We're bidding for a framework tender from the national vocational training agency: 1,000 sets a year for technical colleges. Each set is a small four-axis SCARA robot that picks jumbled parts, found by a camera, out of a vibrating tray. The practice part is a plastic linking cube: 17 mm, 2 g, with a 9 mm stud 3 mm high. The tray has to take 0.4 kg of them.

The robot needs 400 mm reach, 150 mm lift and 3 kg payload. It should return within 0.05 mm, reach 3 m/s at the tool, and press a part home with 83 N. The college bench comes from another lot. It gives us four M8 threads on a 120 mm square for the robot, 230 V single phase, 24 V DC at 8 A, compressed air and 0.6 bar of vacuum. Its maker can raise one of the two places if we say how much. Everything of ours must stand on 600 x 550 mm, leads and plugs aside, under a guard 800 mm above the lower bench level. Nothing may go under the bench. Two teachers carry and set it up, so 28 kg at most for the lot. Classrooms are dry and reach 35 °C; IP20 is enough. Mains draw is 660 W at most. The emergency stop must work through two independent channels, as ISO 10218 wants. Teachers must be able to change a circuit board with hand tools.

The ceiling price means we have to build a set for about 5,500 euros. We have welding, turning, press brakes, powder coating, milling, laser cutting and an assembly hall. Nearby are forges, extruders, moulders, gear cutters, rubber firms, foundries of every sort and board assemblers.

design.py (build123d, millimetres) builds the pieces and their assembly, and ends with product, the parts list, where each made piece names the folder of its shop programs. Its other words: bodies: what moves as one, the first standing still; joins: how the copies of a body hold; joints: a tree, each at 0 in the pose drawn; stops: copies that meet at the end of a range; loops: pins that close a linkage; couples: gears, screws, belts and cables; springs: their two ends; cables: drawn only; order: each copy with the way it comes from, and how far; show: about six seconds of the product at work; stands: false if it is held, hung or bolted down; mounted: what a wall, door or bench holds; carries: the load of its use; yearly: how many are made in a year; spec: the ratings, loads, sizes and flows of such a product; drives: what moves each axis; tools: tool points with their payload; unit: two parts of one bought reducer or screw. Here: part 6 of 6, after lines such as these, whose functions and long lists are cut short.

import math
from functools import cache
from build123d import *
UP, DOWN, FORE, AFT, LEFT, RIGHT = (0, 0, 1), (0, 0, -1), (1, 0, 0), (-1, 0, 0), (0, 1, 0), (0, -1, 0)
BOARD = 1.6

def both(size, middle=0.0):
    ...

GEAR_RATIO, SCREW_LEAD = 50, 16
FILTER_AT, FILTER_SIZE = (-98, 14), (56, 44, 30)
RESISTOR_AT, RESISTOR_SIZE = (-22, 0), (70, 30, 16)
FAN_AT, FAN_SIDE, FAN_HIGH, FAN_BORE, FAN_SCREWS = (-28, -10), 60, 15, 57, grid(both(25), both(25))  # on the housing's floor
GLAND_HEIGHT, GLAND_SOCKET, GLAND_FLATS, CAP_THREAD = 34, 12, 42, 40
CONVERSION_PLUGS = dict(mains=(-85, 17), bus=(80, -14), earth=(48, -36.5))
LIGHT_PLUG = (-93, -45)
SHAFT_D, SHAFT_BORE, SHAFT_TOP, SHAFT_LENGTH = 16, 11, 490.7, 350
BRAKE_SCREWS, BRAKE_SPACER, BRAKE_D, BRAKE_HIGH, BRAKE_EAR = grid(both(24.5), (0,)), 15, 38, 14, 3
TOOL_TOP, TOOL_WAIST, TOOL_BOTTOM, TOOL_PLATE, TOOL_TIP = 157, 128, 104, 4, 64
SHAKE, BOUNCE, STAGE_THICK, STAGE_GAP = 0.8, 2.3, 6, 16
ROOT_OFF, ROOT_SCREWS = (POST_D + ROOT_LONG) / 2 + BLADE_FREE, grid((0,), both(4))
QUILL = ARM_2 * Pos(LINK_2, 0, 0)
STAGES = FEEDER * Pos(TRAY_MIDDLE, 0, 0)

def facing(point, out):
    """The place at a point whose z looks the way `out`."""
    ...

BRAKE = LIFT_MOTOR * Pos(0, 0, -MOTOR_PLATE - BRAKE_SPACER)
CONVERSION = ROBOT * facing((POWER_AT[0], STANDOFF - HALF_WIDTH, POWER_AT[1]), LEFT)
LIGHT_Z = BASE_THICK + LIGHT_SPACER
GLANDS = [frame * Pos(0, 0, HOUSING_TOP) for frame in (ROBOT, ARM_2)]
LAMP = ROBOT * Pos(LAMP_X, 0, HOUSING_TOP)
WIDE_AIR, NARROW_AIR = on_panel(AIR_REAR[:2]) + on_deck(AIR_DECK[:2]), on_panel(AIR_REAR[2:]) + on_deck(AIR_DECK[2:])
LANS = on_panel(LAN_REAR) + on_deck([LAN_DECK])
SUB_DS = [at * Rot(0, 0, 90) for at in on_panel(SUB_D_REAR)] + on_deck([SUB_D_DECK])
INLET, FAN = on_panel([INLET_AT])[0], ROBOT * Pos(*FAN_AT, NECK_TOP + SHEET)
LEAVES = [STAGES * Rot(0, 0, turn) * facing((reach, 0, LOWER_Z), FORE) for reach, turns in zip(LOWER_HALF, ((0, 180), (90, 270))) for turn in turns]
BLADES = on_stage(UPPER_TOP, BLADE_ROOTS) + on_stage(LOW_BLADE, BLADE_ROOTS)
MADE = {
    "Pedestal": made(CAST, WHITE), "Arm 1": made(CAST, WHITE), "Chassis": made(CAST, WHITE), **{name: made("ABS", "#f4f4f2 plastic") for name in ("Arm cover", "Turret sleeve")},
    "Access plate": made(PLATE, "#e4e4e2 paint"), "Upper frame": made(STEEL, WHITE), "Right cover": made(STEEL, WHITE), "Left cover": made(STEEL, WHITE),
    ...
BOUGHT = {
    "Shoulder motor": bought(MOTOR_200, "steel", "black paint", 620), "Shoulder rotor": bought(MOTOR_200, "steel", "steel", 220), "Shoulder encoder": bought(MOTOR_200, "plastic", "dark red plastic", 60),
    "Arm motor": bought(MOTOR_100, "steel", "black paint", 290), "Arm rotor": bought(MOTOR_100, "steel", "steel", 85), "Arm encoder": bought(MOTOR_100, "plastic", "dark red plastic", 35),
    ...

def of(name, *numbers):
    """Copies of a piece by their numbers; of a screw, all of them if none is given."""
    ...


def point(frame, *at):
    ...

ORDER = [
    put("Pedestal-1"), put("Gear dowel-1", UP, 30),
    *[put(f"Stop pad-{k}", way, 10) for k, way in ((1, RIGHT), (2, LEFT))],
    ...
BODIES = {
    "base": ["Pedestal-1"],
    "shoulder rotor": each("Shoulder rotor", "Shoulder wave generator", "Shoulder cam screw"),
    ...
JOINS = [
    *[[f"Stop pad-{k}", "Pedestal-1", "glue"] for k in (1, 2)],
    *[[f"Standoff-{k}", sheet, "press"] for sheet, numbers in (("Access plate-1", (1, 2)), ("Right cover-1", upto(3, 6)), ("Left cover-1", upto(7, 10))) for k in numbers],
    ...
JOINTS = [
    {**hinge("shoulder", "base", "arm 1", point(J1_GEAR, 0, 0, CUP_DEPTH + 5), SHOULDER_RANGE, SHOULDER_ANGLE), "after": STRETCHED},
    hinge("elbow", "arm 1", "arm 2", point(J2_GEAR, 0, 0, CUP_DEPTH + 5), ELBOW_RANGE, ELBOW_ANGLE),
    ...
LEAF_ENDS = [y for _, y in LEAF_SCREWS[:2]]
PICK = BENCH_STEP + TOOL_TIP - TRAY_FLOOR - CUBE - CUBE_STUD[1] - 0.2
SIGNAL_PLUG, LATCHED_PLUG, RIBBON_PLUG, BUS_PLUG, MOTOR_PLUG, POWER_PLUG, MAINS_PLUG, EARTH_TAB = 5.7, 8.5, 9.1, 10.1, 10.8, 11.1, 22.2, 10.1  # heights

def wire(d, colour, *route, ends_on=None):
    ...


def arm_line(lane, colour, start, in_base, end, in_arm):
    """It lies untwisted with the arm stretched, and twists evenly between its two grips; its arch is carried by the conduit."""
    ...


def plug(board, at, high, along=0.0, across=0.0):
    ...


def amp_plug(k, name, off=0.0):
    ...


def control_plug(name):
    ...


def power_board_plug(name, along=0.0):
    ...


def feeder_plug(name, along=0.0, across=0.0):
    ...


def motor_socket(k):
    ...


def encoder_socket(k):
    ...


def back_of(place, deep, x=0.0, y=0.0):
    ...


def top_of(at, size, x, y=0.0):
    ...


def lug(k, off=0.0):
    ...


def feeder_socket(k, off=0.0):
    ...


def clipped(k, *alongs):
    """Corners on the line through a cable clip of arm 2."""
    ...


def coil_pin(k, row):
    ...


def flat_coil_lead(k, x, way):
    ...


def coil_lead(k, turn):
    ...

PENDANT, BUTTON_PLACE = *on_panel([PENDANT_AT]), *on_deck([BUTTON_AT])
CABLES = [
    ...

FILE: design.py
    wire(2.4, "green", "base", lug(0, -1.2), lug(5, 1.2), (17, 11), [(-110, -22, 62), (-115, 12, 85)]),  # earth to the pedestal
    wire(2.4, "green", "base", lug(5, -1.2), lug(3, 1.2), (2, 8), [(-136, 0, 61), (-133, 19, 230), (7, 10, 345)]),  # earth to the left cover
    wire(2.4, "green", "base", lug(2, -1.2), lug(3, -1.2), (7, 41), [(46, -40, 266)]),  # earth to the upper frame
    wire(2.4, "green", "base", lug(1, 1.2), lug(2, 1.2), (54, 4), [(45, -39, 259)]),  # earth to the right cover
    wire(2.4, "green", "base", lug(1, -1.2), plug(CONVERSION, CONVERSION_PLUGS["earth"], EARTH_TAB), (3, 18), [(15, -33, 350)]),  # earth to the supply, its heat sink and 0 V
    wire(2.4, "green", "base", lug(6, 1.2), top_of(FILTER_AT, FILTER_SIZE, -10, -17), (3, 6), [(-136, 0, 78)]),  # earth to the filter
    wire(5, "black", "base", top_of(FILTER_AT, FILTER_SIZE, 20), plug(CONVERSION, CONVERSION_PLUGS["mains"], MAINS_PLUG), (51, 14), [(-103, 26, 163)]),  # filtered mains
    wire(4.5, "red", "base", plug(CONVERSION, CONVERSION_PLUGS["bus"], BUS_PLUG), power_board_plug("bus"), (41, 45), [(43, 33, 284), (50, -5, 249)]),  # 48 V, 200 long
    wire(4.5, "red", "base", power_board_plug("shoulder"), amp_plug(0, "bus"), (16, 29), [(-117, 10, 263), (-107, 41, 118)]),  # bus to the shoulder
    wire(2.2, "white", "base", power_board_plug("resistor", -2), top_of(RESISTOR_AT, RESISTOR_SIZE, -25, -5), (5, 7), [(-117, -21, 213)]),  # braking resistor
    wire(2.2, "white", "base", power_board_plug("resistor", 2), top_of(RESISTOR_AT, RESISTOR_SIZE, -25, 5), (20, 16), [(-118, 19, 198)]),  # braking resistor
    wire(4.5, "grey", "base", power_board_plug("control"), control_plug("power"), (12, 30), [(-138, -2, 273), (-111, -18, 224)]),  # 24 V and stop relays
    wire(2, "orange", "base", power_board_plug("lamp"), back_of(LAMP, 24), (4, 5), [(-68, -25, 342)]),  # lamp
    wire(2, "black", "base", power_board_plug("fan"), FAN * facing((-FAN_SIDE / 2, 20, FAN_HIGH - 2), AFT), (7, 4), [(-120, 19, 281), (-66, 9, 256)]),  # fan
    wire(3, "grey", "base", control_plug("shoulder"), amp_plug(0, "link"), (14, 31), [(-29, -28, 137)]),  # link to the shoulder
    wire(4, "grey", "base", control_plug("pendant"), back_of(PENDANT, 10), (19, 18), [(-132, -19, 188), (-123, -6, 247)]),  # pendant
    wire(3, "yellow", "base", control_plug("stop"), back_of(SUB_DS[0], 8), (10, 59), [(-90, -14, 127)]),  # stop and guard
    wire(4.5, "grey", "base", control_plug("first_io"), back_of(SUB_DS[1], 8), (45, 7), [(-114, 48, 166), (-118, 9, 177)]),  # inputs and outputs
    wire(4.5, "grey", "base", control_plug("second_io"), back_of(SUB_DS[2], 8), (11, 48)),  # inputs and outputs
    wire(4, "violet", "base", control_plug("ethernet"), back_of(LANS[1], 9), (11, 12), [(-58, 3, 57)]),  # Ethernet
    wire(4, "orange", "base", amp_plug(0, "motor"), motor_socket(0), (35, 16), [(-55, 4, 65)]),  # shoulder motor
    wire(2.5, "violet", "base", amp_plug(0, "encoder"), encoder_socket(0), (27, 14), [(-46, -21, 133)]),  # shoulder encoder
    wire(3, "orange", "arm 2", amp_plug(1, "motor"), motor_socket(1), (16, 18), [(-40, -32, 316), (31, -21, 314)]),  # elbow motor
    wire(2.5, "violet", "arm 2", amp_plug(1, "encoder"), encoder_socket(1), (9, 10), [(32, 0, 360)]),  # elbow encoder
    wire(3, "orange", "arm 2", amp_plug(2, "motor"), motor_socket(2), (8, 27), [(16, 34, 331), *clipped(4, 37, -19)]),  # lift motor
    wire(2.5, "violet", "arm 2", amp_plug(2, "encoder"), encoder_socket(2), (12, 12), [(103, 19, 386)]),  # lift encoder
    wire(3, "orange", "arm 2", amp_plug(3, "motor"), motor_socket(3), (13, 12), clipped(2, 49, -36)),  # roll motor
    wire(2.5, "violet", "arm 2", amp_plug(3, "encoder"), encoder_socket(3), (9, 6), [(25, -18, 364)]),  # roll encoder
    wire(3.5, "red", "arm 2", amp_plug(1, "bus_on"), amp_plug(2, "bus"), (28, 5), [(-44, 30, 311)]),  # bus on to the lift
    wire(3.5, "red", "arm 2", amp_plug(2, "bus_on"), amp_plug(3, "bus"), (16, 11), [(21, 21, 314), (39, -29, 312), *clipped(3, -16, 55)]),  # bus on to the roll
    wire(2.5, "grey", "arm 2", amp_plug(1, "link", -2), amp_plug(2, "link", -2), (8, 14)),  # link on to the lift
    wire(2.5, "grey", "arm 2", amp_plug(2, "link", 2), amp_plug(3, "link"), (12, 7), [(55, 11, 377)]),  # link on to the roll
    wire(2, "yellow", "arm 2", amp_plug(2, "brake", 2), BRAKE * Rot(0, 0, 45) * facing((BRAKE_D / 2, 0, -BRAKE_HIGH / 2), FORE), (5, 10), [(29, -5, 387)]),  # brake
    wire(2, "yellow", "arm 2", amp_plug(2, "brake", -2), back_of(BUTTON_PLACE, 13), (7, 6)),  # brake button
    arm_line(0, "violet", back_of(LANS[0], 9), [(74, 11), [(-125, 45, 124)]],
             back_of(LANS[2], 9), [(17, 16)]),  # camera's Ethernet
    arm_line(1, "blue", back_of(WIDE_AIR[0], 9), [(10, 8), [(-104, 27, 111), (-74, -21, 99)]],
             back_of(WIDE_AIR[3], 9), [(22, 22)]),  # air
    arm_line(2, "blue", back_of(WIDE_AIR[1], 9), [(15, 13), [(-66, 14, 75), (-80, -4, 126)]],
             back_of(WIDE_AIR[2], 9), [(29, 28)]),  # air
    arm_line(3, "red", power_board_plug("arm"), [(24, 28), [(-126, 25, 314), (-87, 1, 185), (-37, 33, 149)]],
             amp_plug(1, "bus"), [(6, 17), [(-25, -25, 327), (-54, -33, 275)]]),  # bus to the elbow
    arm_line(4, "grey", control_plug("arm"), [(8, 4), [(-117, -10, 147), (-114, 8, 135)]],
             amp_plug(1, "link", 2), [(4, 5)]),  # link to the elbow
    arm_line(5, "grey", control_plug("hand"), [(23, 10), [(-91, 50, 126)]],
             back_of(SUB_DS[3], 8), [(20, 14)]),  # hand's inputs and outputs
    arm_line(6, "white", back_of(NARROW_AIR[0], 9), [(97, 8)],
             back_of(NARROW_AIR[1], 9), [(15, 15)]),  # air
    arm_line(7, "green", lug(6, -1.2), [(9, 4), [(-112, -2, 117)]],
             lug(4), [(3, 16), [(-2, 6, 388)]]),  # earth to arm 2
    wire(2, "red", "feeder", feeder_socket(0, 2), feeder_plug("power", -2), (2, 10)),  # 24 V
    wire(2, "black", "feeder", feeder_socket(0, -2), feeder_plug("power", 2), (2, 14)),  # 0 V
    wire(2, "violet", "feeder", feeder_socket(1), feeder_plug("ethernet"), (3, 8)),  # Ethernet
    wire(1.8, "grey", "feeder", feeder_socket(2), feeder_plug("hoppers", 0, 4), (4, 7)),  # trigger
    wire(1.8, "grey", "feeder", feeder_socket(3), feeder_plug("hoppers", 0, 0), (6, 6)),  # second hopper
    wire(1.8, "grey", "feeder", feeder_socket(4), feeder_plug("hoppers", 0, -4), (4, 7)),  # first hopper
    wire(1.8, "white", "feeder", feeder_plug("light"), STAGES * facing((LIGHT_PLUG[0] - 3.8, LIGHT_PLUG[1], LIGHT_Z + BOARD + 2.6), AFT), (3, 8), [(-101, -49, 47)]),  # backlight
    wire(1.2, "red", "feeder", coil_pin(0, 1), flat_coil_lead(0, -2, RIGHT), (6, 7), [(-54, 0, 30), (-32, -11, 24), (-11, -21, 22)], ends_on="lower stage"),  # voice coil, along
    wire(1.2, "black", "feeder", coil_pin(0, 0), flat_coil_lead(0, 2, RIGHT), (6, 7), [(-57, -2, 30), (-35, -15, 25), (3, -26, 22)], ends_on="lower stage"),  # voice coil, along
    wire(1.2, "red", "feeder", coil_pin(1, 1), flat_coil_lead(1, 2, LEFT), (13, 6), [(-45, 12, 40), (-20, 10, 42)], ends_on="upper stage"),  # voice coil, across
    wire(1.2, "black", "feeder", coil_pin(1, 0), flat_coil_lead(1, -2, LEFT), (15, 6), [(-45, 8, 42), (-20, 0, 42)], ends_on="upper stage"),  # voice coil, across
    wire(1.2, "red", "feeder", coil_pin(2, 1), coil_lead(0, 80), (8, 12), [(-90, 32, 45)], ends_on="tray"),  # upright voice coil
    wire(1.2, "black", "feeder", coil_pin(2, 0), coil_lead(0, 100), (6, 12), [(-95, 32, 45)], ends_on="tray"),  # upright voice coil
    wire(1.2, "red", "feeder", coil_pin(3, 1), coil_lead(1, 80), (4, 5), [(-63, 22, 34), (-40, 44, 41), (83, 51, 47), (114, 41, 60)], ends_on="tray"),  # upright voice coil
    wire(1.2, "black", "feeder", coil_pin(3, 0), coil_lead(1, 100), (8, 12), [(-58, 33, 25), (-50, 48, 15), (110, 48, 15), (122, 28, 45)], ends_on="tray"),  # upright voice coil
]
product = {
    "name": "SCARA robot with flexible parts feeder",
    "yearly": 1000,
    "pieces": {**{name: {"folder": name.lower().replace(" ", "_"), **piece} for name, piece in MADE.items()}, **BOUGHT},
    "bodies": BODIES,
    "joins": JOINS,
    "joints": JOINTS,
    "loops": [{"between": ["conduit", "arm 2"], "at": point(GLANDS[1], 0, 0, GLAND_HEIGHT - 10), "axis": list(UP)}],
    "stops": [
        *[{"joint": joint, "at": end, "between": [f"Flat coil-{k}", f"Flat magnet-{k}"]} for k, joint in ((1, "tray along"), (2, "tray across")) for end in both(SHAKE)],
        *[{"joint": "tray bounce", "at": end, "between": ["Round coil-1", "Round magnet-1"]} for end in both(BOUNCE)],
    ],
    "couples": [
        {"follows": "shoulder motor", "drive": "shoulder", "ratio": -GEAR_RATIO, "between": ["Shoulder wave generator-1", "Shoulder flexspline-1"], "unit": True},
        {"follows": "elbow motor", "drive": "elbow", "ratio": GEAR_RATIO, "between": ["Elbow wave generator-1", "Elbow flexspline-1"], "unit": True},
        {"follows": "screw nut", "drive": "lift", "ratio": -360 / SCREW_LEAD, "between": ["Screw nut-1", "Shaft-1"], "unit": True},
        {"follows": "lift motor", "drive": "screw nut", "between": ["Lift pulley-1", "Screw pulley-1"], "belt": "Lift belt-1"},
        {"follows": "idler", "drive": "roll", "between": ["Idler pinion-1", "Spline pulley-1"], "belt": "Second roll belt-1"},
        {"follows": "roll motor", "drive": "idler", "between": ["Small pulley-1", "Idler pulley-1"], "belt": "First roll belt-1"},
    ],
    "drives": [
        {"joint": "shoulder", "by": ["Shoulder motor-1", "Shoulder rotor-1"], "rated": 24, "peak": 56, "speed": 360},
        {"joint": "elbow", "by": ["Arm motor-1", "Arm rotor-1"], "rated": 12, "peak": 34, "speed": 430},
        {"joint": "lift", "by": ["Arm motor-2", "Arm rotor-2"], "rated": 140, "peak": 400, "speed": 1000, "brake": True, "with": "roll"},
        {"joint": "roll", "by": ["Arm motor-3", "Arm rotor-3"], "rated": 2.8, "peak": 5, "speed": 2600},  # the peak pulls 150 N in the second belt, which bears 210, and 55 N in the first, which bears 100
        # The voice coils' peaks are at their bridges' limit of 2.9 A.
        {"joint": "tray along", "by": ["Flat magnet-1", "Flat coil-1"], "rated": 12, "peak": 23, "speed": 250},
        {"joint": "tray across", "by": ["Flat magnet-2", "Flat coil-2"], "rated": 12, "peak": 23, "speed": 250},
        # The tray bounces at 51.5 Hz, just over its resonance of 47, where 20 N swing it by 1.1 and throw the parts 6 high; a cube turns over from 3.5. It sags 0.16 with 4 N of parts,
        # and each burst is ramped up in 0.1 s, so it stays 0.5 off its stops. The stages resonate at 17 and 18 Hz, far from half of 51.5, so the bounce doesn't rouse them.
        {"joint": "tray bounce", "by": ["Round magnet-1", "Round coil-1"], "rated": 20, "peak": 38, "speed": 360},  # both upright coils together
    ],
    # The robot carries 3 kg on its tool. The cup holds 1.1 N; it takes a cube only by its stud, and the feeder tosses the others until they lie so.
    "tools": [{"on": "Tool body-1", "at": point(QUILL, 0, 0, TOOL_BOTTOM), "payload_kg": 3}, {"on": "Suction cup-1", "at": point(QUILL, 0, 0, TOOL_TIP), "payload_kg": 0.03}],
    "springs": [
        *[{"copy": f"Leaf spring-{k}", "from": [held, point(leaf, 0, ends[0], 0)], "to": [free, point(leaf, 0, ends[1], 0)]}
          for k, leaf in enumerate(LEAVES, 1) for held, free, ends in [("base", "lower stage", LEAF_ENDS[::-1]) if k < 3 else ("lower stage", "upper stage", LEAF_ENDS)]],
        *[{"copy": f"Bounce blade-{k}", "from": ["upper stage", point(blade, 0, 0, 0)], "to": ["tray", point(blade, ROOT_OFF, 0, 0)]} for k, blade in enumerate(BLADES, 1)],
    ],
    "cables": CABLES,
    "order": ORDER,
    "show": [
        *[{"move": {"tray along": 0.7 * s, "tray across": 0.5 * s, "tray bounce": 1.2 * s}, "seconds": 0.15} for s in (1, -1, 1, -1, 0)],
        {"light": True, "seconds": 0.2},
        {"move": {"lift": -PICK}, "seconds": 0.5}, {"move": {"lift": 0}, "seconds": 0.5},
        {"move": {"shoulder": 35, "elbow": 168, "roll": 380}, "seconds": 1.6},
        {"move": {"lift": -130}, "seconds": 0.6}, {"move": {"lift": 0}, "seconds": 0.6},
        {"move": {"shoulder": 0, "elbow": 0, "roll": 0}, "seconds": 1.6},
    ],
    "carries": [{"on": ["Tray-1"], "newtons": 4}, {"on": ["Tool body-1"], "newtons": 30}],
    "stands": False,
    "mounted": ["Pedestal-1", "Feeder base-1", *of("Foot bolt")],
    "spec": {
        "grams": 24900, "volts": 230, "watts": 660, "ip": 20, "mates": [["Pedestal-1", "holes 120"]],
        "loads": [{"on": "Tool body-1", "newtons": 83, "way": list(UP)}],
        "flows": [{"of": "air", "bar": -0.6, "in": point(QUILL, 0, 0, TOOL_TIP + 1), "out": point(QUILL, 0, 0, SHAFT_TOP - 1), "bore": 2}],
    },
}
